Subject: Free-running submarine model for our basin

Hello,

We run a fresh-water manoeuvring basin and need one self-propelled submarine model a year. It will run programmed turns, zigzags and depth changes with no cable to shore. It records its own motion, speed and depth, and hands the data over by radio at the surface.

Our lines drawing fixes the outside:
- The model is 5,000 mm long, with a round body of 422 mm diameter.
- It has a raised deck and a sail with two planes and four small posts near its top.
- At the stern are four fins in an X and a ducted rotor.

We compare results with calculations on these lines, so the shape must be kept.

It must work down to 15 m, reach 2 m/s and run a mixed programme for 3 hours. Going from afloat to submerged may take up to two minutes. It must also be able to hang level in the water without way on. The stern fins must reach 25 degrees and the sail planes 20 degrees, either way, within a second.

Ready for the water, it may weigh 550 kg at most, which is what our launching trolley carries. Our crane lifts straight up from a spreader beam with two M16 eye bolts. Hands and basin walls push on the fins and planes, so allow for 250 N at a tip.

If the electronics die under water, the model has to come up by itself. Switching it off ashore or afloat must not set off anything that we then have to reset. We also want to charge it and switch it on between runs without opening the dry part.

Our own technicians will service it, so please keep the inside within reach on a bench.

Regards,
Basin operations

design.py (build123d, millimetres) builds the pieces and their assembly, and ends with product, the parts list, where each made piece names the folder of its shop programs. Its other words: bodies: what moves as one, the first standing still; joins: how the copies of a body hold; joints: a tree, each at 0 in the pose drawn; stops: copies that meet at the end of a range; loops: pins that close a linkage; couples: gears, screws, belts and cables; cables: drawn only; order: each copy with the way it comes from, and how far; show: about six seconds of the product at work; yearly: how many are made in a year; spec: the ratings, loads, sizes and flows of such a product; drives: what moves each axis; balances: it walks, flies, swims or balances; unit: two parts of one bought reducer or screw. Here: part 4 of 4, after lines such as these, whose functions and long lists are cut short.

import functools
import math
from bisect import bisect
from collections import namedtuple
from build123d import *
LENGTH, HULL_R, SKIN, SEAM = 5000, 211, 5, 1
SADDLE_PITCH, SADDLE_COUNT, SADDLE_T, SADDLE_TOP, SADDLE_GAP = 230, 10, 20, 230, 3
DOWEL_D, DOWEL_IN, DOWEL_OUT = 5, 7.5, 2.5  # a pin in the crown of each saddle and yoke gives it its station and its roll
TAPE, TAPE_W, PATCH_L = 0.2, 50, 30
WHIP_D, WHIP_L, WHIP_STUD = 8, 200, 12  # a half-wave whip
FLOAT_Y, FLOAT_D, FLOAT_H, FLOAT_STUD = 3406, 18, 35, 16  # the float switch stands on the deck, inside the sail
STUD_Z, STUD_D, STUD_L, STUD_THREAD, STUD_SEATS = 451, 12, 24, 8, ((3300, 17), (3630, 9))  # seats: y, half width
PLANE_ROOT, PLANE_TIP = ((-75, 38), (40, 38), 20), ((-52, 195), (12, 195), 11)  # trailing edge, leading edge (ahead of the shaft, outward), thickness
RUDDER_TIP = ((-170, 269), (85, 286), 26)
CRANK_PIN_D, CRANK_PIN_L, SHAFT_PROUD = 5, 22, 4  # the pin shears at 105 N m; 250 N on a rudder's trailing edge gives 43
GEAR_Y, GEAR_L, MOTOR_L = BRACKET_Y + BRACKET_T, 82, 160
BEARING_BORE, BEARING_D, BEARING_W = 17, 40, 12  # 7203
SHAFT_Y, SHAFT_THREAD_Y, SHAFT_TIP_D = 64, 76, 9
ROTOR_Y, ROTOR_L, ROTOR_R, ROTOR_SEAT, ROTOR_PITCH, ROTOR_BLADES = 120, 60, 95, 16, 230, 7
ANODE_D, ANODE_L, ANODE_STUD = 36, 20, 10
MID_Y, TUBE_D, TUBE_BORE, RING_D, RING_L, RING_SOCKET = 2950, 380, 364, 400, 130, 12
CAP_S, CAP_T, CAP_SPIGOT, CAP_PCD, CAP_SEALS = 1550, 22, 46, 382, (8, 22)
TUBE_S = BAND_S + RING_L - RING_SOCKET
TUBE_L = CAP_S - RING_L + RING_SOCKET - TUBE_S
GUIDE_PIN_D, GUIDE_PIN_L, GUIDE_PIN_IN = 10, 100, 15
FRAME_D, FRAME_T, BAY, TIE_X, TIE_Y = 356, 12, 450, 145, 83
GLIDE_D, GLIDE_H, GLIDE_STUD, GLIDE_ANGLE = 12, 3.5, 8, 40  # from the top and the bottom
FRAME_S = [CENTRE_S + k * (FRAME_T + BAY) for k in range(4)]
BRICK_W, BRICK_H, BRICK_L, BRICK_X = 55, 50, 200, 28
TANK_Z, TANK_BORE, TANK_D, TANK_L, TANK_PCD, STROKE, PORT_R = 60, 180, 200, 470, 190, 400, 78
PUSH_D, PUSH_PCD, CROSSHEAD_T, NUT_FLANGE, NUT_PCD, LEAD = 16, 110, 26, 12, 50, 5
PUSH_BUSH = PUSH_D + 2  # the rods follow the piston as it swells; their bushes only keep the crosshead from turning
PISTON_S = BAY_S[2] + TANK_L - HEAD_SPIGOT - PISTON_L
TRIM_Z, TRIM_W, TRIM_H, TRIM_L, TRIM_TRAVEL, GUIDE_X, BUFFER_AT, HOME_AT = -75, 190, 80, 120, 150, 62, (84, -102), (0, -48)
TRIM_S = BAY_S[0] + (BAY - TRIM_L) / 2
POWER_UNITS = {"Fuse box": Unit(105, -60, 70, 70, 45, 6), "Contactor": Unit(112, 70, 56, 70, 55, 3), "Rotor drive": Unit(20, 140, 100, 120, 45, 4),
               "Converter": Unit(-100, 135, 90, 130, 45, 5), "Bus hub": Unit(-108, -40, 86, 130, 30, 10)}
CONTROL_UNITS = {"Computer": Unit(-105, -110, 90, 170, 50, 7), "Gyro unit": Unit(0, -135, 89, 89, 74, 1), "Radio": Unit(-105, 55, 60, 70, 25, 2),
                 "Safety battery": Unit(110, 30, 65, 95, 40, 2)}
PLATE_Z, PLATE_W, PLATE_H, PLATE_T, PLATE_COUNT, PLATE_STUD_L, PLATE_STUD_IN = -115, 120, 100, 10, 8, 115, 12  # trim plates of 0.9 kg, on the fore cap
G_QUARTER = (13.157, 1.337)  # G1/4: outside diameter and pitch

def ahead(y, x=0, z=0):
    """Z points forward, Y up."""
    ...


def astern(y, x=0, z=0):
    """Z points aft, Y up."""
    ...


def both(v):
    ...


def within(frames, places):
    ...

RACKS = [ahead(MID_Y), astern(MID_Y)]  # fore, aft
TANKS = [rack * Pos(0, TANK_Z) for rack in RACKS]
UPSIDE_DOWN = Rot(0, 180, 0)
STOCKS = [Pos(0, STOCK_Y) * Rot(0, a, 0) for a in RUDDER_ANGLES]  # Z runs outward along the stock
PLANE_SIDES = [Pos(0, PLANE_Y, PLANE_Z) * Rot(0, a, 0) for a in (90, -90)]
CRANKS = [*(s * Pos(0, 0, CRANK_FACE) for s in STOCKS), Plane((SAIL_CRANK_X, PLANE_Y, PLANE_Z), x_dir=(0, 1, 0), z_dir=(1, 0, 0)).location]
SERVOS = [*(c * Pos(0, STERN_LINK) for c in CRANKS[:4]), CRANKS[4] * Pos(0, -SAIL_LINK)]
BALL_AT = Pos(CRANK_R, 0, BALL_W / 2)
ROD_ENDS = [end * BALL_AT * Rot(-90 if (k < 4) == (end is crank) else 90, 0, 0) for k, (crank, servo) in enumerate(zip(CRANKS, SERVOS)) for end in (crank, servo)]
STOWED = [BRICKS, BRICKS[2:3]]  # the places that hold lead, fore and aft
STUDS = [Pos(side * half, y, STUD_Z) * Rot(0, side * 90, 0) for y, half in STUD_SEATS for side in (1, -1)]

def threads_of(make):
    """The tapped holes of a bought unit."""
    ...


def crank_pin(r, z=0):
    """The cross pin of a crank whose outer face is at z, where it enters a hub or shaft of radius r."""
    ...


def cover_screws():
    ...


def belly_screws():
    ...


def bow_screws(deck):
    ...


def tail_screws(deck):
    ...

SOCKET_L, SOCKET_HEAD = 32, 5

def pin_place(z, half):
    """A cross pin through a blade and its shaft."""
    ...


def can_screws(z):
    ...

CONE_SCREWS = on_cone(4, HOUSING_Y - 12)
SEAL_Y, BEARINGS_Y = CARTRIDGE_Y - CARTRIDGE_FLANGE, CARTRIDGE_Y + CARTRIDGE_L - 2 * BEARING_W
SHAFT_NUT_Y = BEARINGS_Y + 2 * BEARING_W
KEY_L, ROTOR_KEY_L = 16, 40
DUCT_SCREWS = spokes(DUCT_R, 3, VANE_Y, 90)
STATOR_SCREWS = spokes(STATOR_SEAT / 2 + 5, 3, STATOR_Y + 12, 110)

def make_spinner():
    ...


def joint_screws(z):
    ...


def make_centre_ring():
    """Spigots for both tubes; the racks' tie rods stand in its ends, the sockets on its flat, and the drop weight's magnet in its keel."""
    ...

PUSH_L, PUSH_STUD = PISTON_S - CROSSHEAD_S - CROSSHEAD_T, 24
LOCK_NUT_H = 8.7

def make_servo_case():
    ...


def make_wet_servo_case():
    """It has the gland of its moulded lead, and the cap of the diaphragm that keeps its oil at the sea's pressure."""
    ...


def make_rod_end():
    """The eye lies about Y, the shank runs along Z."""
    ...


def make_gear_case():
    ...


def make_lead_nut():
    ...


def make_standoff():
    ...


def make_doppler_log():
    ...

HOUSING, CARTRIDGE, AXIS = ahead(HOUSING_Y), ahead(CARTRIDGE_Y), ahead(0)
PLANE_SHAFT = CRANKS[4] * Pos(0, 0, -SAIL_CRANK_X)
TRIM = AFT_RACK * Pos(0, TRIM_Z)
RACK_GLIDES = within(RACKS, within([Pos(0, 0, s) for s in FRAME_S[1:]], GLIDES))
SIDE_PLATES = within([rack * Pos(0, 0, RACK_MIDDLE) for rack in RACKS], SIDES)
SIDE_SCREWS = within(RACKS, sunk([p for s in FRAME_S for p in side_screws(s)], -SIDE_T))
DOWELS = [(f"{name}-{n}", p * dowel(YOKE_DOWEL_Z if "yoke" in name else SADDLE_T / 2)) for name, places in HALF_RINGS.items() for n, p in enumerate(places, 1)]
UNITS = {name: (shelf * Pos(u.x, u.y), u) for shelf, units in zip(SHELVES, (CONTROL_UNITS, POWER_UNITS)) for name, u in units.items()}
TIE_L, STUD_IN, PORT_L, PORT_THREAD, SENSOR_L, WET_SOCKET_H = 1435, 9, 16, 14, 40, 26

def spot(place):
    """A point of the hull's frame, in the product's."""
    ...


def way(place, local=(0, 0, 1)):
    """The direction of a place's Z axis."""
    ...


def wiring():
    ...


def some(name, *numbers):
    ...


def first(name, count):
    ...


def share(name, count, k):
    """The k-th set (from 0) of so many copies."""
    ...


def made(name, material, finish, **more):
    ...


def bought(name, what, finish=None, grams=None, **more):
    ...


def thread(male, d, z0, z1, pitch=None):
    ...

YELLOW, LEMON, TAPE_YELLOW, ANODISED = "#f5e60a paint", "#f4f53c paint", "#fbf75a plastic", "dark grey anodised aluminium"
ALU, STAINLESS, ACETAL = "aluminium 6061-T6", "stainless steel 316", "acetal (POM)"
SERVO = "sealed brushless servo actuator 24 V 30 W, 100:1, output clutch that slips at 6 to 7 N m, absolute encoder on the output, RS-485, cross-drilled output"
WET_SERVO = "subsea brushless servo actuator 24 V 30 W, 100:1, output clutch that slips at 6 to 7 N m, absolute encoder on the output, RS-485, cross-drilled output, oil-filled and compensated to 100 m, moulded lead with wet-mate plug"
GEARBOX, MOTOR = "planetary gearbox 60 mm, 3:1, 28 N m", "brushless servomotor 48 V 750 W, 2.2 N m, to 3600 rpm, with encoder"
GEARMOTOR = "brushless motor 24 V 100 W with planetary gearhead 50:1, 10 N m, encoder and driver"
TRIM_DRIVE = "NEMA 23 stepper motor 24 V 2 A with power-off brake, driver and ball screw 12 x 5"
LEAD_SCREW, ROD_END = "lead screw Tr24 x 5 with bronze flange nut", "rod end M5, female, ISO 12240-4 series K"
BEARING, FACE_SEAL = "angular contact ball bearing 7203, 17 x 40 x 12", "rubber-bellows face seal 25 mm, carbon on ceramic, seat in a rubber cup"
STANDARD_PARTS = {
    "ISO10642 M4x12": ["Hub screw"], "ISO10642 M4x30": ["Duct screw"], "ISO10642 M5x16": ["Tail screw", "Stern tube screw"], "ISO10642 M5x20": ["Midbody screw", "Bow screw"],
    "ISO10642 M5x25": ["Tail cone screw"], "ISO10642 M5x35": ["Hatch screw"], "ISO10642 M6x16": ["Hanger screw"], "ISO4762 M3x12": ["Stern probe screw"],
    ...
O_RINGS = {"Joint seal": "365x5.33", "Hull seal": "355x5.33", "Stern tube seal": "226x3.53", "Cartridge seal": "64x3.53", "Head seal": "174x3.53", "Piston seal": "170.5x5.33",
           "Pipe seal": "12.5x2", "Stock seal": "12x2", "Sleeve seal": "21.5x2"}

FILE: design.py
def piece_list():
    entries = [
        *(made(n, "ABS", YELLOW) for n in ("Bow top", "Bow bottom", "Deck cover", "Belly shell", "Tail top", "Tail bottom")),
        *(made(n, "PA12", YELLOW) for n in ("Sail nose", "Sail tail", "Stator", "Hatch")),
        made("Rotor", "PA12", "dark grey paint"),
        *(made(n, ALU, LEMON) for n in ("Sail plane", "Rudder")),
        *(made(n, ALU, YELLOW) for n in ("Stern housing", "Tail cone", "Duct")),
        *(made(n, ACETAL, "white plastic") for n in ("Upper saddle", "Lower saddle", "Keel saddle", "Piston")),
        made("Antenna base", ACETAL, "#26282c plastic"),
        made("Spinner", ACETAL, "black plastic", threads=threads_of(make_spinner)),
        made("Centre ring", ALU, ANODISED, threads=threads_of(make_centre_ring)),
        *(made(n, ALU, ANODISED) for n in ("Pressure tube", "Socket ring", "Flange ring", "Fore cap", "Aft cap", "Stern tube", "Cartridge", "Barrel", "Tank head", "Upper yoke", "Lower yoke")),
        *(made(n, ALU, "aluminium") for n in ("Servo bracket", "Bearing cover", "Inner frame", "Drive frame", "Tank frame", "End frame", "Spacer", "Control shelf",
                                              "Power shelf", "Battery tray", "Ballast tray", "Side plate", "Crosshead", "Drive bell")),
        *(made(n, ALU, "anodised aluminium") for n in ("Servo plate", "Crank")),
        made("Hanger", "aluminium 5052-H32", "anodised aluminium"),
        *(made(n, "stainless steel 420", "stainless steel") for n in ("Plane shaft", "Stock")),
        *(made(n, STAINLESS, "stainless steel") for n in ("Sleeve", "Hub sleeve", "Sea pipe", "Guide rod")),
        made("Shaft", STAINLESS, "stainless steel", threads=thread(True, 12, SHAFT_THREAD_Y, ROTOR_Y) + thread(True, BEARING_BORE, SHAFT_NUT_Y, SHAFT_NUT_Y + 12, 1)),
        made("Push rod", STAINLESS, "stainless steel", threads=thread(True, 10, PUSH_L, PUSH_L + PUSH_STUD)),
        made("Sail stud", STAINLESS, "stainless steel", threads=thread(True, 6, -STUD_THREAD, 0)),
        made("Lifting socket", STAINLESS, "stainless steel", threads=thread(True, 24, -SOCKET_L, 0, 2)),
        made("Trim mass", "brass C360", "brass"),
        made("Drop weight", "mild steel S235", YELLOW),
        made("Trim plate", "mild steel S235", "zinc steel"),
        made("Safety board", "FR4", "green plastic"),
        *(bought(n, what, "stainless steel") for what, names in STANDARD_PARTS.items() for n in names),
        *(bought(n, f"ORING {size}", material="rubber NBR") for n, size in O_RINGS.items()),
        *(bought(n, "BEARING 608", "steel") for n in ("Tail bearing inner ring", "Tail bearing outer ring")),
        bought("Plane pin", "grooved pin ISO 8740 4 x 16", "stainless steel", 1.6),
        bought("Rudder pin", "grooved pin ISO 8740 4 x 30", "stainless steel", 3),
        bought("Crank pin", f"grooved pin ISO 8740 {CRANK_PIN_D} x {CRANK_PIN_L}", "stainless steel", 3.4),
        bought("Saddle dowel", f"grooved pin ISO 8741 {DOWEL_D} x {DOWEL_IN + DOWEL_OUT:g}", "stainless steel", 1.5),
        bought("Guide pin", f"grooved pin ISO 8741 {GUIDE_PIN_D} x {GUIDE_PIN_L}", "stainless steel", 62),
        bought("Circlip", "spring retaining clip DIN 471 25 x 1.2", "blackened steel", 2, material="spring steel", flexible=True),
        bought("Bearing nut", "self-locking slotted nut GUK M17 x 1", "zinc steel", 20, threads=thread(False, BEARING_BORE, 0, LOCK_NUT_H, 1)),
        bought("Grommet", "rubber grommet for a 25 mm hole in a 5 mm wall", "black rubber", 4, material="rubber NBR"),
        bought("Sail insert", "INSERT M5x10"),
        bought("Small insert", "INSERT M4x8"),
        bought("Stud insert", "INSERT M6x8"),
        *(bought(n, f"self-adhesive vinyl tape, {TAPE_W} wide", TAPE_YELLOW, 10, material="PVC", flexible=True) for n in ("Aft tape band", "Fore tape band")),
        bought("Tape patch", f"self-adhesive vinyl tape, {TAPE_W} wide", TAPE_YELLOW, 0.4, material="PVC", flexible=True),
        *(bought(n, "polymer plain bush 12 x 14 x 10", "beige plastic", 1, material=ACETAL) for n in ("Plane bush", "Stock bush", "Lead screw bush")),
        *(bought(n, f"flanged polymer plain bush {d} x {d + 2} x 12", "beige plastic", 1, material=ACETAL) for n, d in (("Push rod bush", PUSH_BUSH), ("Trim bush", PUSH_D))),
        bought("Glide", f"acetal glide {GLIDE_D} x {GLIDE_H}, M6 stud", "white plastic", 1, material=ACETAL, threads=thread(True, 6, 0, -GLIDE_STUD)),
        bought("Anode", f"magnesium anode for fresh water, {ANODE_D} x {ANODE_L}, M6 stud", "aluminium", 40, threads=thread(True, 6, 0, -ANODE_STUD)),
        bought("Thrust washer", "polymer thrust washer 12 x 24 x 1.5", "beige plastic", 1, material=ACETAL),
        bought("Tail bush", "water-lubricated phenolic laminate bush 20 x 25 x 30", "brown plastic", 7, material="bakelite"),
        bought("Antenna", "glass-fibre whip antenna 868 MHz, hollow M6 stud, moulded coaxial lead with wet-mate plug", "#303236 plastic", 35, threads=thread(True, 6, 0, -WHIP_STUD)),
        bought("Rod end", ROD_END, "stainless steel", 12, threads=threads_of(make_rod_end)),
        bought("Rod end ball", ROD_END, "stainless steel", 3.7),
        bought("Servo case", SERVO, "black anodised aluminium", 300, threads=threads_of(make_servo_case)),
        bought("Servo output", SERVO, "stainless steel", 30),
        bought("Wet servo case", WET_SERVO, "black anodised aluminium", 340, threads=threads_of(make_wet_servo_case)),
        bought("Wet servo output", WET_SERVO, "stainless steel", 30),
        bought("Bearing inner ring", BEARING, "steel", 28),
        bought("Bearing outer ring", BEARING, "steel", 37),
        bought("Seal seat", FACE_SEAL, "white ceramic", 19),
        bought("Seal head", FACE_SEAL, "stainless steel", 48),
        bought("Key", f"parallel key DIN 6885 A 5 x 5 x {KEY_L}", "stainless steel", 3),
        bought("Rotor key", f"parallel key DIN 6885 A 5 x 5 x {ROTOR_KEY_L}", "stainless steel", 8),
        bought("Coupling hub", "keyed clamp hub for a backlash-free jaw coupling, size 19, bore 14", "aluminium", 65),
        bought("Coupling spider", "polyurethane spider 98 Shore A for a jaw coupling, size 19, 17 N m", "red plastic", 7, material="TPU"),
        bought("Gearbox case", GEARBOX, "black anodised aluminium", 600, threads=threads_of(make_gear_case)),
        bought("Gearbox output", GEARBOX, "steel", 300),
        bought("Gearbox input", GEARBOX, "steel", 150),
        bought("Motor stator", MOTOR, "black paint", 2200),
        bought("Motor rotor", MOTOR, "steel", 800),
        bought("Gearmotor case", GEARMOTOR, "black paint", 1500),
        bought("Gearmotor output", GEARMOTOR, "steel", 300),
        bought("Lead screw", LEAD_SCREW, "steel", 1500, threads=thread(True, BEARING_BORE, -2 * BEARING_W, -11 - 2 * BEARING_W, 1)),
        bought("Lead nut", LEAD_SCREW, "bronze", 420, threads=threads_of(make_lead_nut)),
        bought("Trim motor", TRIM_DRIVE, "black paint", 1250),
        bought("Ball screw", TRIM_DRIVE, "steel", 650),
        bought("Ball nut", TRIM_DRIVE, "steel", 120),
        bought("Buffer", "rubber buffer 16 x 15, M6 stud", "black rubber", 9, material="rubber NR", threads=thread(True, 6, 0, -10)),
        bought("Penetrator", "potted cable penetrator M10 with face seal", "red anodised aluminium", 14, threads=thread(True, 10, 0, -PORT_THREAD)),
        bought("Antenna socket", "wet-mate coaxial bulkhead connector 50 ohm with its plug, M10 with face seal", "black rubber", 45, threads=thread(True, 10, 0, -PORT_THREAD)),
        bought("Sail socket", "wet-mate bulkhead connector, 4 poles, 5 A, with its plug, M10 with face seal", "black rubber", 45, threads=thread(True, 10, 0, -PORT_THREAD)),
        bought("Connector", "keyed circular panel connector 60 V 40 A with its plug, M20 x 1.5, one each of the key codings A to E", "black plastic", 35, threads=thread(True, 20, 0, -FRAME_T, 1.5)),
        bought("Relief valve", "self-acting pressure relief valve, opens outward at 0.3 bar, M10 with face seal", "red anodised aluminium", 16, threads=thread(True, 10, 0, -PORT_THREAD)),
        bought("Float socket", "wet-mate bulkhead connector, 2 poles, 3 A, with its plug, M10 with face seal", "black rubber", 45, threads=thread(True, 10, 0, -PORT_THREAD)),
        bought("Float switch", "vertical float switch 12 V 1 A, closes as its float rises, for 3 bar, M8 stud, moulded lead", "white plastic", 20, threads=thread(True, 8, 0, -FLOAT_STUD)),
        bought("Key switch", "two-pole latching magnetic reed switch 3 A, M10 bulkhead housing with face seal", "black plastic", 25, threads=thread(True, 10, 0, -PORT_THREAD)),
        bought("Charge socket", "wet-mate bulkhead connector 60 V 20 A, M10 with face seal and blanking plug", "black rubber", 45, threads=thread(True, 10, 0, -PORT_THREAD)),
        bought("Vacuum port", "vent and vacuum test plug M10 with face seal", "red anodised aluminium", 15, threads=thread(True, 10, 0, -PORT_THREAD)),
        bought("Pressure sensor", "pressure transmitter 0 to 3 bar, G1/4 with face seal, RS-485", "stainless steel", 95, threads=thread(True, G_QUARTER[0], 0, -12, G_QUARTER[1])),
        bought("Battery", "lithium iron phosphate battery 48 V 30 Ah, with 40 A fuse, cell monitoring, protection and thermistors", "blue plastic", 20000),
        bought("Lead brick", f"lead brick {BRICK_W} x {BRICK_H} x {BRICK_L}, coated", "grey paint", 6150),
        bought("Computer", "fanless embedded computer 12 V 25 W, with RS-485 and data capture", "black anodised aluminium", 900),
        bought("Gyro unit", "fibre-optic gyro inertial unit 12 V 5 W", "grey paint", 700),
        bought("Radio", "radio modem 868 MHz, 12 V 2 W", "aluminium", 120),
        bought("Safety battery", "lithium iron phosphate battery 12 V 3 Ah, with charger, protection and thermistor", "blue plastic", 420),
        bought("Fuse box", "fuse box 80 V: 40 A main, 15 A converter, 20 A charging and 0.5 A sensing fuses", "black plastic", 250),
        bought("Contactor", "sealed contactor 48 V 100 A, coil 12 V 2 W", "black plastic", 350),
        bought("Rotor drive", "servo drive 48 V, 20 A, 40 A peak, RS-485", "aluminium", 600),
        bought("Converter", "isolated DC converter 540 W, 48 V in, 12 V 5 A and 24 V 20 A out, remote on and off", "aluminium", 850),
        bought("Bus hub", "fused distribution hub 24 V 20 A with RS-485, 10 ports", "grey plastic", 300),
        bought("Standoff", "hexagon standoff M3 x 10, male and female", "brass", 2, threads=thread(True, 3, 0, -6) + threads_of(make_standoff)),
        bought("Limit switch", "inductive proximity switch 24 V, flat, 5 mm on all metals", "orange plastic", 15),
        bought("Leak probe", "conductive leak probe", "blue plastic", 8),
        bought("Release magnet", "potted permanent holding magnet 500 N with electric release coil 12 V 6 W, M10 bulkhead stud with face seal, pin-spanner holes", "stainless steel", 430,
               threads=thread(True, 10, 0, -PORT_THREAD)),
        bought("Doppler log", "Doppler velocity log with acoustic modem, 12 V 4 W", "black anodised aluminium", 900, threads=threads_of(make_doppler_log)),
    ]
    return {name: entry for e in entries for name, entry in e.items()}


SURFACES = ["rudder 1", "rudder 2", "rudder 3", "rudder 4", "planes"]
ENDS = ["fore", "aft"]
HUB_INSERTS = some("Small insert", 8, 9, 10, 11)


def crank_set(n):
    return [f"{name}-{n}" for name in ("Crank", "Crank pin", "Rod end ball", "Ball screw pin")]


def link_rod(k):
    return f"Rudder rod-{k + 1}" if k < 4 else "Plane rod-1"


def servo_parts(k):
    """Case and output."""
    return [f"Servo {part}-{k + 1}" if k < 4 else f"Wet servo {part}-1" for part in ("case", "output")]


def coupling(k):
    """The driven shaft's hub, the spider and the gearbox's hub."""
    return [f"Coupling hub-{k + 1}", f"Coupling spider-{k + 1}", f"Coupling hub-{k + 4}"]


def body_list():
    bodies = {"hull": []}
    for k, name in enumerate(SURFACES):
        blades = [f"{n}-{k + 1}" for n in ("Rudder", "Rudder pin", "Stock")] if k < 4 else ["Plane shaft-1", *first("Sail plane", 2), *first("Plane pin", 2)]
        bodies[name] = blades + crank_set(k + 1)
        bodies[f"{name} rod"] = [link_rod(k), *share("Rod end", 2, k), *share("Rod nut", 2, k)]
        bodies[f"{name} servo"] = [servo_parts(k)[1], *crank_set(k + 6)]
    bodies["rotor"] = ["Rotor-1", "Spinner-1", "Spinner set screw-1", "Rotor nut-1", "Rotor washer-1", "Shaft-1", "Seal head-1", "Bearing nut-1", *coupling(0), "Gearbox output-1",
                       "Rotor key-1", "Key-1", *first("Bearing inner ring", 2), "Hub sleeve-1", *first("Hub screw", 4), *HUB_INSERTS]
    bodies["motor"] = ["Motor rotor-1", "Gearbox input-1"]
    for k, end in enumerate(ENDS):
        bodies[f"{end} piston"] = [f"{n}-{k + 1}" for n in ("Piston", "Crosshead", "Lead nut")] + share("Piston seal", 2, k) + share("Push rod", 3, k) + share("Push rod screw", 3, k) \
            + share("Lead nut screw", 6, k)
        bodies[f"{end} screw"] = [f"Lead screw-{k + 1}", f"Gearmotor output-{k + 1}", f"Bearing nut-{k + 2}", *coupling(k + 1), f"Key-{k + 2}", *share("Bearing inner ring", 2, k + 1)]
    bodies["trim mass"] = ["Trim mass-1", "Ball nut-1", *first("Trim bush", 4), *first("Ball nut screw", 4)]
    bodies["trim screw"] = ["Ball screw-1", "Tail bearing inner ring-1"]
    return bodies


def joint(name, kind, place, on="hull", span=None):
    return {"name": name, "type": kind, "on": on, "moves": name, "at": spot(place), "axis": way(place), **({"range": span} if span else {})}


def joint_list():
    joints = [joint("rotor", "hinge", ahead(BEARINGS_Y)), joint("motor", "hinge", ahead(GEAR_Y + GEAR_L))]
    for name, crank, servo in zip(SURFACES, CRANKS, SERVOS):
        joints += [joint(name, "hinge", crank, span=list(both(25 if name == "planes" else 30))), joint(f"{name} rod", "hinge", crank * BALL_AT, name), joint(f"{name} servo", "hinge", servo)]
    for end, tank in zip(ENDS, TANKS):
        joints += [joint(f"{end} piston", "slide", tank * Pos(0, 0, PISTON_S), span=[-STROKE, 0]), joint(f"{end} screw", "hinge", tank * Pos(0, 0, FRAME_S[1]))]
    return joints + [joint("trim mass", "slide", TRIM * Pos(0, 0, TRIM_S), span=list(both(TRIM_TRAVEL))), joint("trim screw", "hinge", TRIM * Pos(0, 0, FRAME_S[0]))]


def pairs(kind, a, b):
    """Joins between two lists of copies; the shorter list's copies each take their share of the longer."""
    return [[x, b[k * len(b) // len(a)], kind] for k, x in enumerate(a)]


def hull_at(y):
    """The tube or end ring that lies at a station."""
    s = abs(y - MID_Y)
    return f"{'Socket ring' if s < TUBE_S else 'Pressure tube' if s < TUBE_S + TUBE_L else 'Flange ring'}-{1 + (y < MID_Y)}"


def join_list():
    crank_pins = first("Crank pin", 10)
    return [
        *pairs("weld", first("Socket ring", 2), first("Pressure tube", 2)),  # TIG fillet welds
        *pairs("weld", first("Flange ring", 2), first("Pressure tube", 2)),
        *([name, hull_at(place.position.Y), "clamp"] for name, place in DOWELS),
        *([f"Saddle dowel-{n}", name, "press"] for n, (name, _) in enumerate(DOWELS, 1)),
        *pairs("press", first("Guide pin", 2), ["Fore cap-1", "Aft cap-1"]),
        ["Sail tail-1", "Sail nose-1", "glue"],
        *pairs("glue", ["Aft tape band-1", "Fore tape band-1", *first("Tape patch", 2 * SADDLE_COUNT)], ["Deck cover-1"]),
        ["Drop weight-1", "Release magnet-1", "magnet"],  # it holds without current; a pulse in its coil cancels the field, and the weight falls away
        *pairs("press", first("Sail insert", 4), ["Sail tail-1", "Sail nose-1"]),  # all inserts are knurled, and melted in
        *pairs("press", first("Stud insert", 4), ["Sail tail-1", "Sail nose-1"]),
        *pairs("press", some("Small insert", 5, 6, 7), ["Stator-1"]),
        *pairs("press", HUB_INSERTS, ["Rotor-1"]),
        *pairs("press", first("Small insert", 4) + first("Plane bush", 2), ["Sail nose-1"]),
        *pairs("press", first("Plane pin", 2), first("Sail plane", 2)),
        *pairs("press", first("Rudder pin", 4), first("Rudder", 4)),
        *pairs("press", first("Plane pin", 2), ["Plane shaft-1"]),
        *pairs("press", first("Rudder pin", 4), first("Stock", 4)),
        *pairs("press", crank_pins, first("Crank", 10)),
        *pairs("press", crank_pins, [*first("Stock", 4), "Plane shaft-1", *(servo_parts(k)[1] for k in range(5))]),
        *pairs("press", first("Stock bush", 8), first("Sleeve", 4)),
        *pairs("press", first("Push rod bush", 6), first("Tank frame", 2)),
        *pairs("press", first("Lead screw bush", 2), first("Tank frame", 2)),
        *pairs("press", first("Trim bush", 4), ["Trim mass-1"]),
        ["Tail bush-1", "Tail cone-1", "press"],
        ["Seal seat-1", "Cartridge-1", "press"],  # its rubber cup grips the bore, and the seal's spring keeps it on the shoulder
        ["Seal head-1", "Shaft-1", "press"],  # its rubber bellows grips the shaft, and its spring stands on the collar
        ["Tail bearing inner ring-1", "Ball screw-1", "press"],
        *pairs("clamp", first("Coupling hub", 6), ["Shaft-1", *first("Lead screw", 2), "Gearbox output-1", *first("Gearmotor output", 2)]),
        *pairs("clamp", first("Circlip", 4), first("Sleeve", 4)),
    ]


UP, DOWN, FORWARD, AFT = [0, 0, 1], [0, 0, -1], [0, 1, 0], [0, -1, 0]


def put(names, direction=None, travel=40):
    names = [names] if isinstance(names, str) else names
    return {"put": names, **({"from": direction, "travel": travel} if direction else {})}


def each(names, places, travel=40):
    """Copies that each come in along the Z axis of their own place."""
    return [put(name, way(place), travel) for name, place in zip(names, places, strict=True)]


def group(name, parts, direction, travel):
    """Built aside, then brought in."""
    return [{"group": name, "steps": parts}, put(f"@{name}", direction, travel)]


def back(direction):
    return [-v for v in direction]


def link_steps(k):
    """A push rod with its two rod ends, on the crank of a stock or the planes' shaft."""
    (near, far), nuts, out = share("Rod end", 2, k), share("Rod nut", 2, k), way(ROD_ENDS[2 * k])
    return [put([near, f"Rod end ball-{k + 1}"]), put(link_rod(k), out, 12), put(nuts[0], out, 140), put(nuts[1], out, 20), put([far, f"Rod end ball-{k + 6}"], out, 12),
            put(f"Crank-{k + 1}", back(way(CRANKS[k])), 20), put(f"Ball screw pin-{k + 1}", way(CRANKS[k]), 25)]


def servo_steps(k):
    return [put(servo_parts(k)), put(f"Crank-{k + 6}", back(way(SERVOS[k])), 20), put(f"Crank pin-{k + 6}", way(SERVOS[k] * crank_pin(0)), 30)]


def bearing(n):
    return [f"Bearing inner ring-{n}", f"Bearing outer ring-{n}"]


def sensor_steps(name, k, direction):
    return [put(name, direction), put(share("Sensor screw", 2, k), direction)]


def trim_steps(out, inward):
    return [put(some("Buffer", 1, 2), out), put(first("Guide rod", 2), out), put(some("Guide rod screw", 1, 2), inward),
            put(["Trim motor-1", "Ball screw-1", "Ball nut-1"], inward, 500), put(first("Trim motor screw", 4), inward),
            *group("trim mass", [put("Trim mass-1"), put(some("Trim bush", 1, 2), inward), put(some("Trim bush", 3, 4), out)], out, 320), put(first("Ball nut screw", 4), inward, 20)]


def shelf_steps(k):
    units = (CONTROL_UNITS, POWER_UNITS)[k]
    screws = first("Unit screw", 4 * len(UNITS))
    board = [put(first("Standoff", 4), UP), put("Safety board-1", UP), put(first("Board screw", 4), UP)]
    return [put(("Control shelf-1", "Power shelf-1")[k]), put([f"{name}-1" for name in units], UP), put(screws[-4 * len(units):] if k else screws[:4 * len(units)], UP), *board * (not k)]


def rack_steps(k):
    """One rack, built outward from the centre ring on its tie rods; then its tube and its cap."""
    n, end, out = k + 1, ENDS[k], way(RACKS[k])
    inward = back(out)
    spacers = lambda bay: put(share("Spacer", 4, 3 * k + bay), out, TIE_L)
    driven_hub, spider, driving_hub = coupling(k + 1)
    bricks = [len(STOWED[0]) * k + j for j in range(len(STOWED[k]))]
    per_brick = lambda name, count: [copy for j in bricks for copy in share(name, count, j)]
    drive = [
        put(f"Drive bell-{n}"), put(bearing(2 * k + 3), out), put(bearing(2 * k + 4), out), put(f"Drive frame-{n}", out), put(share("Bell screw", 4, k), inward),
        *sensor_steps(f"Limit switch-{2 * k + 1}", 2 * k, out), put([f"Lead screw-{n}", f"Lead nut-{n}"], out, 90), put(f"Bearing nut-{k + 2}", inward, 90), put(f"Key-{k + 2}", UP, 8),
        put(driven_hub, inward, 70), *group(f"{end} gearmotor", [put([f"Gearmotor case-{n}", f"Gearmotor output-{n}"]), put(driving_hub, out), put(spider, out)], inward, 80),
        put(share("Gearmotor screw", 4, k), inward),
        put(f"Crosshead-{n}", out, 60), put(share("Lead nut screw", 6, k), out),
        *[put([*some("Buffer", 3, 4), "Tail bearing inner ring-1", "Tail bearing outer ring-1"], inward), *sensor_steps("Limit switch-5", 4, inward)] * k]
    tank = [
        put(f"Tank frame-{n}"), put([*share("Push rod bush", 3, k), f"Lead screw bush-{n}"], inward), *sensor_steps(f"Limit switch-{2 * k + 2}", 2 * k + 1, inward),
        put(f"Barrel-{n}", out), put(share("Barrel screw", 6, k), inward),
        *group(f"{end} piston", [put(f"Piston-{n}"), put(share("Piston seal", 2, k), out, 50), put(share("Push rod", 3, k), inward)], out, 520),
        *group(f"{end} head", [put(f"Tank head-{n}"), put(f"Head seal-{n}", inward)], out, 40), put(share("Head screw", 6, k), out)]
    ballast = [put(f"Ballast tray-{n}"), put(per_brick("Lead brick", 1), UP), put(per_brick("Brick washer", 2), UP), put(per_brick("Brick bolt", 2), UP, 70)]
    fittings = [put(["Vacuum port-1", "Penetrator-1", "Anode-1"], out)] * (not k)
    sides = [*each(share("Side plate", 2, k), SIDE_PLATES[2 * k:][:2]), *each(share("Side plate screw", 16, k), SIDE_SCREWS[16 * k:][:16]), *each(share("Glide", 12, k), RACK_GLIDES[12 * k:][:12])]
    return [
        put(share("Joint seal", 2, k), out, 60), put(share("Tie rod", 4, k), out),
        *group(f"{end} inner frame", [put(f"Inner frame-{n}"), *trim_steps(out, inward)], out, TIE_L + 150) * k, *[put(f"Inner frame-{n}", out, TIE_L)] * (not k),
        spacers(0), *group(f"{end} shelf", shelf_steps(k), out, TIE_L), *group(f"{end} drive", drive, out, TIE_L),
        *[put(some("Guide rod screw", 3, 4), out)] * k,
        spacers(1), *group(f"{end} battery", [put(f"Battery tray-{n}"), put(f"Battery-{n}", UP), put(share("Battery screw", 4, k), UP)], out, TIE_L),
        *group(f"{end} tank", tank, out, 600), put(share("Push rod screw", 3, k), inward, 45),
        spacers(2), *group(f"{end} ballast", ballast, out, 600), put(f"End frame-{n}", out, 60), *sensor_steps(f"Leak probe-{n}", 5 + k, out),
        put(first("Connector", 4) if k else "Connector-5", out), put(share("Tie washer", 4, k), out), put(share("Tie nut", 4, k), out), *sides,
        *group(f"{end} pipe", [put(f"Sea pipe-{n}"), put(f"Pipe seal-{2 * k + 1}", inward), put(f"Pipe seal-{2 * k + 2}", out)], out, 20),
        *group(f"{end} tube", [put(f"Pressure tube-{n}"), put(f"Socket ring-{n}", inward), put(f"Flange ring-{n}", out)], out, CAP_S + 20),
        *each(share("Joint screw", 12, k), within([RACKS[k]], joint_screws(0))),
        *group(f"{end} cap", [put(("Fore cap-1", "Aft cap-1")[k]), put(share("Hull seal", 2, k), inward, 60), put([f"Pressure sensor-{n}", f"Guide pin-{n}"], inward), *fittings], out, 100),
        put(share("Cap screw", 12, k), out)]


def stern_steps():
    parts = [put("Stern housing-1"), put("Anode-2", AFT)]
    driven_hub, spider, driving_hub = coupling(0)
    for k, stock in enumerate(STOCKS):
        out, (inner, outer) = way(stock), share("Stock bush", 2, k)
        parts += group(f"sleeve {k + 1}", [put(f"Sleeve-{k + 1}"), put(share("Stock seal", 2, k), out), put([f"Sleeve seal-{k + 1}", inner], back(out), 70), put(outer, out)], out, 90)
        parts.append({"put": [f"Circlip-{k + 1}"], "path": [[-32 * v for v in out], [0, 160, 0]]})
    shaft = [put("Shaft-1"), put(["Seal head-1", "Seal seat-1"], FORWARD, 230), put("Cartridge-1", FORWARD, 200), put("Cartridge seal-1", FORWARD), put(bearing(1), FORWARD, 170),
             put(bearing(2), FORWARD, 170), put("Bearing cover-1", FORWARD, 150), put(first("Bearing cover screw", 4), FORWARD), put("Bearing nut-1", FORWARD, 150), put("Key-1", UP),
             put(driven_hub, FORWARD)]
    parts += [*group("shaft line", shaft, AFT, 200), put(first("Cartridge screw", 6), AFT)]
    for k, stock in enumerate(STOCKS):
        parts += [*group(f"link {k + 1}", link_steps(k), FORWARD, 200), put(f"Thrust washer-{k + 1}", way(stock)), put(f"Stock-{k + 1}", way(stock), 100),
                  put(f"Crank pin-{k + 1}", FORWARD, 150)]
    drive = [put("Servo bracket-1"), put(["Gearbox case-1", "Gearbox output-1", "Gearbox input-1"], FORWARD, 50), put(first("Gearbox screw", 4), AFT), put(driving_hub, AFT), put(spider, AFT),
             put("Leak probe-3", FORWARD), put(first("Stern probe screw", 2), FORWARD), put(["Motor stator-1", "Motor rotor-1"], FORWARD), put(first("Motor screw", 4), FORWARD)]
    for k, stock in enumerate(STOCKS):
        drive += [*group(f"servo {k + 1}", servo_steps(k), way(stock), 80), put(share("Servo screw", 2, k), AFT)]
    return [*parts, *group("stern drives", drive, FORWARD, 120), put(first("Bracket screw", 4), FORWARD), *each(some("Ball screw pin", 6, 7, 8, 9), STOCKS, 25),
            put(some("Stern tube seal", 1, 2), FORWARD, 320), put("Stern tube-1", FORWARD, 330), *each(first("Stern tube screw", 8), within([AXIS], can_screws(0)))]


def sail_steps():
    starboard = way(PLANE_SHAFT)
    servo = [*servo_steps(4), put("Servo plate-1", DOWN), put(first("Sail servo screw", 2), DOWN), *group("link 5", link_steps(4), UP, 100), put("Ball screw pin-10", starboard, 25)]
    return [put("Sail nose-1"), put(some("Sail insert", 3, 4) + some("Small insert", 1, 2), DOWN, 60), put(some("Small insert", 3, 4), UP), *each(first("Plane bush", 2), PLANE_SIDES),
            *group("sail servo", servo, DOWN, 220), put(first("Servo plate screw", 2), DOWN), put("Plane shaft-1", starboard, 120), put("Crank pin-5", UP, 90),
            *each(first("Sail plane", 2), PLANE_SIDES), put(first("Plane pin", 2), UP), put("Sail tail-1", AFT), put(some("Sail insert", 1, 2), DOWN),
            put("Antenna base-1", UP), put(first("Antenna base screw", 2), UP), put("Antenna-1", UP), *each(first("Stud insert", 4), STUDS), *each(first("Sail stud", 4), STUDS)]


def half_ring_steps():
    """Each saddle and yoke comes on with its dowel, and drops into its seat."""
    return [step for n, (name, place) in enumerate(DOWELS, 1) for step in group(f"half ring {n}", [put(name), put(f"Saddle dowel-{n}", way(place))], back(way(place)), 220)]


def pump_jet_steps():
    cone = [put("Tail cone-1"), put("Tail bush-1", AFT), *group("stator", [put("Stator-1"), *each(some("Small insert", 5, 6, 7), within([AXIS], DUCT_SCREWS))], AFT, 90),
            *each(first("Stator screw", 3), within([AXIS], STATOR_SCREWS))]
    rotor = [put("Rotor-1"), put(HUB_INSERTS, FORWARD), put("Hub sleeve-1", FORWARD, 70), put(first("Hub screw", 4), FORWARD)]
    return [*group("tail cone", cone, AFT, 340), *each(first("Tail cone screw", 4), within([AXIS], CONE_SCREWS)),
            put("Rotor key-1", UP), *group("rotor", rotor, AFT, 120), put("Rotor washer-1", AFT), put("Rotor nut-1", AFT), put("Spinner-1", AFT, 50), put("Spinner set screw-1", UP),
            put("Duct-1", AFT, 280), *each(first("Duct screw", 3), within([AXIS], DUCT_SCREWS))]


def assembly_order():
    rings = SADDLE_COUNT + 1
    midbody = first("Midbody screw", 4 * SADDLE_COUNT)
    hanger = [put("Hanger-1"), put("Doppler log-1", DOWN), put(first("Hanger screw", 2), UP)]
    plates = [put(first("Trim plate stud", 2), FORWARD), *(put(name, FORWARD, 110) for name in first("Trim plate", PLATE_COUNT)), put(first("Trim plate nut", 2), FORWARD)]
    deck = [put("Deck cover-1"), put("Grommet-1", UP), put("Float switch-1", UP), put("Float nut-1", DOWN), *group("sail", sail_steps(), UP, 60), put(first("Sail bolt", 4), DOWN)]
    return [
        put("Centre ring-1"), put([f"{name}-1" for name in ("Antenna socket", "Relief valve", "Sail socket", "Charge socket", "Float socket", "Key switch")], UP), put("Release magnet-1", DOWN, 50),
        *rack_steps(0), *rack_steps(1),
        put(some("Stern tube seal", 3, 4), AFT, 60), *group("stern", stern_steps(), AFT, 80), *each(share("Stern tube screw", 8, 1), within([astern(0)], can_screws(0))),
        *plates, *group("hanger", hanger, FORWARD, 40), put(first("Hanger bolt", 4), FORWARD), *half_ring_steps(),
        put(first("Saddle screw", 2 * rings)[::2] + some("Yoke screw", 1, 2, 5, 6), UP, 60), put(first("Saddle screw", 2 * rings)[1::2] + some("Yoke screw", 3, 4, 7, 8), DOWN, 60),
        put(first("Lifting socket", 2), UP),
        put("Belly shell-1", DOWN, 230), *each(midbody[2 * SADDLE_COUNT:], within([UPSIDE_DOWN], belly_screws())),
        put("Tail bottom-1", DOWN, 230), put("Tail top-1", UP, 230), *each(first("Tail screw", 8), tail_screws(True) + within([UPSIDE_DOWN], tail_screws(False))),
        put("Bow bottom-1", DOWN, 230), put("Bow top-1", UP, 230), *each(first("Bow screw", 8), bow_screws(True) + within([UPSIDE_DOWN], bow_screws(False))),
        *pump_jet_steps(), *each(first("Rudder", 4), STOCKS, 80), *each(first("Rudder pin", 4), within(STOCKS, [pin_place(0, 0)])),
        *group("deck", deck, UP, 260), *each(midbody[:2 * SADDLE_COUNT], cover_screws()), put("Hatch-1", UP), put(first("Hatch screw", 2), UP), put("Drop weight-1", DOWN, 60),
        *each(first("Tape patch", 2 * SADDLE_COUNT), cover_screws()), {"put": ["Aft tape band-1", "Fore tape band-1"], "in_place": "wound"}]


def helm(*angles):
    return dict(zip(SURFACES, angles))


product = {
    "name": "Free-running submarine model",
    "yearly": 1,
    "balances": True,
    "pieces": piece_list(),
    "bodies": body_list(),
    "joins": join_list(),
    "joints": joint_list(),
    "loops": [{"between": [f"{name} rod", f"{name} servo"], "at": spot(servo * BALL_AT), "axis": way(servo)} for name, servo in zip(SURFACES, SERVOS)],
    "couples": [
        {"follows": "motor", "drive": "rotor", "ratio": 3, "between": ["Gearbox input-1", "Gearbox output-1"], "unit": True},
        *({"follows": f"{end} screw", "drive": f"{end} piston", "ratio": -360 / LEAD, "between": [f"Lead screw-{n}", f"Lead nut-{n}"], "unit": True} for n, end in enumerate(ENDS, 1)),
        {"follows": "trim screw", "drive": "trim mass", "ratio": -360 / LEAD, "between": ["Ball screw-1", "Ball nut-1"], "unit": True}],
    "stops": [  # in use, proximity switches stop the pistons 4 mm short of these; the trim mass counts its steps from its switch
        *({"joint": f"{end} piston", "at": 0, "between": [f"Piston-{n}", f"Tank head-{n}"]} for n, end in enumerate(ENDS, 1)),
        *({"joint": f"{end} piston", "at": -STROKE, "between": [f"Lead nut-{n}", f"Drive frame-{n}"]} for n, end in enumerate(ENDS, 1)),
        {"joint": "trim mass", "at": -TRIM_TRAVEL, "between": ["Trim mass-1", "Buffer-1"]},
        {"joint": "trim mass", "at": TRIM_TRAVEL, "between": ["Trim mass-1", "Buffer-3"]}],
    "drives": [
        {"joint": "rotor", "by": ["Motor stator-1", "Motor rotor-1"], "rated": 6, "peak": 14, "speed": 7200},
        *({"joint": name, "by": servo_parts(k), "rated": 5, "peak": 6, "speed": 30 if name == "planes" else 40} for k, name in enumerate(SURFACES)),
        # 10 N m on Tr24 x 5 at 35% gives 4.4 kN; the sea at 15 m presses on a piston with 3.7 kN, and its seals drag with 0.4. The screw locks itself.
        *({"joint": f"{end} piston", "by": [f"Gearmotor case-{n}", f"Gearmotor output-{n}"], "rated": 4400, "peak": 6000, "speed": 5} for n, end in enumerate(ENDS, 1)),
        {"joint": "trim mass", "by": ["Trim motor-1", "Ball screw-1"], "rated": 560, "peak": 900, "speed": 20, "brake": True}],
    # 48 V, two batteries in parallel, 40 A main fuse (orange, 4 mm2): the contactor feeds the rotor drive (20 A), which has a motor and an encoder cable into the
    #   stern tube. The converter, the charge socket under the hatch and the safety board's isolated sense input have fuses of their own. Each cable holds all the cores of its unit.
    # 24 V 20 A from the converter through the bus hub's fused ports, with RS-485 in the same cable (red): four rudder servos in a chain (1.3 A each), the sail
    #   servo, two tank gearmotors (5 A each) and the trim motor with its brake (2.5 A). Each has its driver built in (and its encoder, but for the trim motor), and reads its own limit switches.
    # 12 V 5 A from the converter to the computer (blue), which supplies and reads the gyro unit, the radio, the Doppler log and the fore pressure sensor (grey).
    #   The same rail feeds the safety battery's charger.
    # 12 V 3 Ah safety battery to the safety board (yellow): one pole of the key switch lies in series with the contactor's coil (0.2 A), the other switches the converter, so the key
    #   stops every drive. On water at one of the three leak probes, or with the main batteries under 45 V, the board drops the contactor, and the computer empties the tanks. On water the board also pulses the magnet's release coil at once.
    #   When the computer's heartbeat stops with the key on, which it also does on purpose if the boat stays down, the board drops the contactor and, after a delay, pulses the
    #   magnet's release coil (0.5 A). The float switch lies in series with that coil, so the weight stays on ashore, on the crane and afloat.
    #   A pulse sent while the switch is open does nothing, so the board repeats it every 10 s until the key is off.
    # The hull parts at plugs: the stern's four leads and the log's on the end frames, the pressure sensors' at the sensors, and the sail's two and the float switch's under the hatch. These three plugs
    #   are moulded on after their leads are threaded. On the end frames no plug fits another's place: servos have coding A, encoder B, motor C, leak probe D and log E.
    "cables": wiring(),
    "order": assembly_order(),
    "show": [
        {"move": {"rotor": 720, "fore piston": -STROKE, "aft piston": -STROKE, "trim mass": -TRIM_TRAVEL, **helm(25, 25, -25, -25, -25)}, "seconds": 2},  # flood and dive
        {"move": {"rotor": 1260, "trim mass": 0, **helm(30, -30, -30, 30, 0)}, "seconds": 1.5},  # turn
        {"move": {"rotor": 1800, "trim mass": TRIM_TRAVEL, **helm(-25, -25, 25, 25, 25)}, "seconds": 1.5},  # climb
        {"move": {"rotor": 2520, "fore piston": 0, "aft piston": 0, "trim mass": 0, **helm(0, 0, 0, 0, 0)}, "seconds": 2}],  # surface
    # The boat weighs 450 kg with its cables, and displaces 466 l. With empty tanks it floats; with 5.8 l forward and 8.7 l aft it hangs level, its weight 16 mm under its buoyancy.
    # The drop weight lies 0.28 m ahead of the centre of buoyancy: without it the boat rises about 35 degrees bow up.
    "spec": {"grams": 460000,  # an estimate: what a hull of this size displaces
             "size": [None, LENGTH, None], "volts": 48, "run_hours": 3, "mates": [[name, "M16"] for name in first("Lifting socket", 2)],
             "loads": [{"on": "Rudder-1", "newtons": 250, "way": way(STOCKS[0], (1, 0, 0)), "at": spot(STOCKS[0] * Pos(0, *RUDDER_TIP[0]))},  # a hand, or the basin's wall
                       {"on": "Sail plane-1", "newtons": 250, "way": DOWN, "at": spot(PLANE_SIDES[0] * Pos(0, 0, PLANE_TIP[0][1]))},
                       *({"in": name, "bar": 1.5} for name in first("Barrel", 2))]},
}
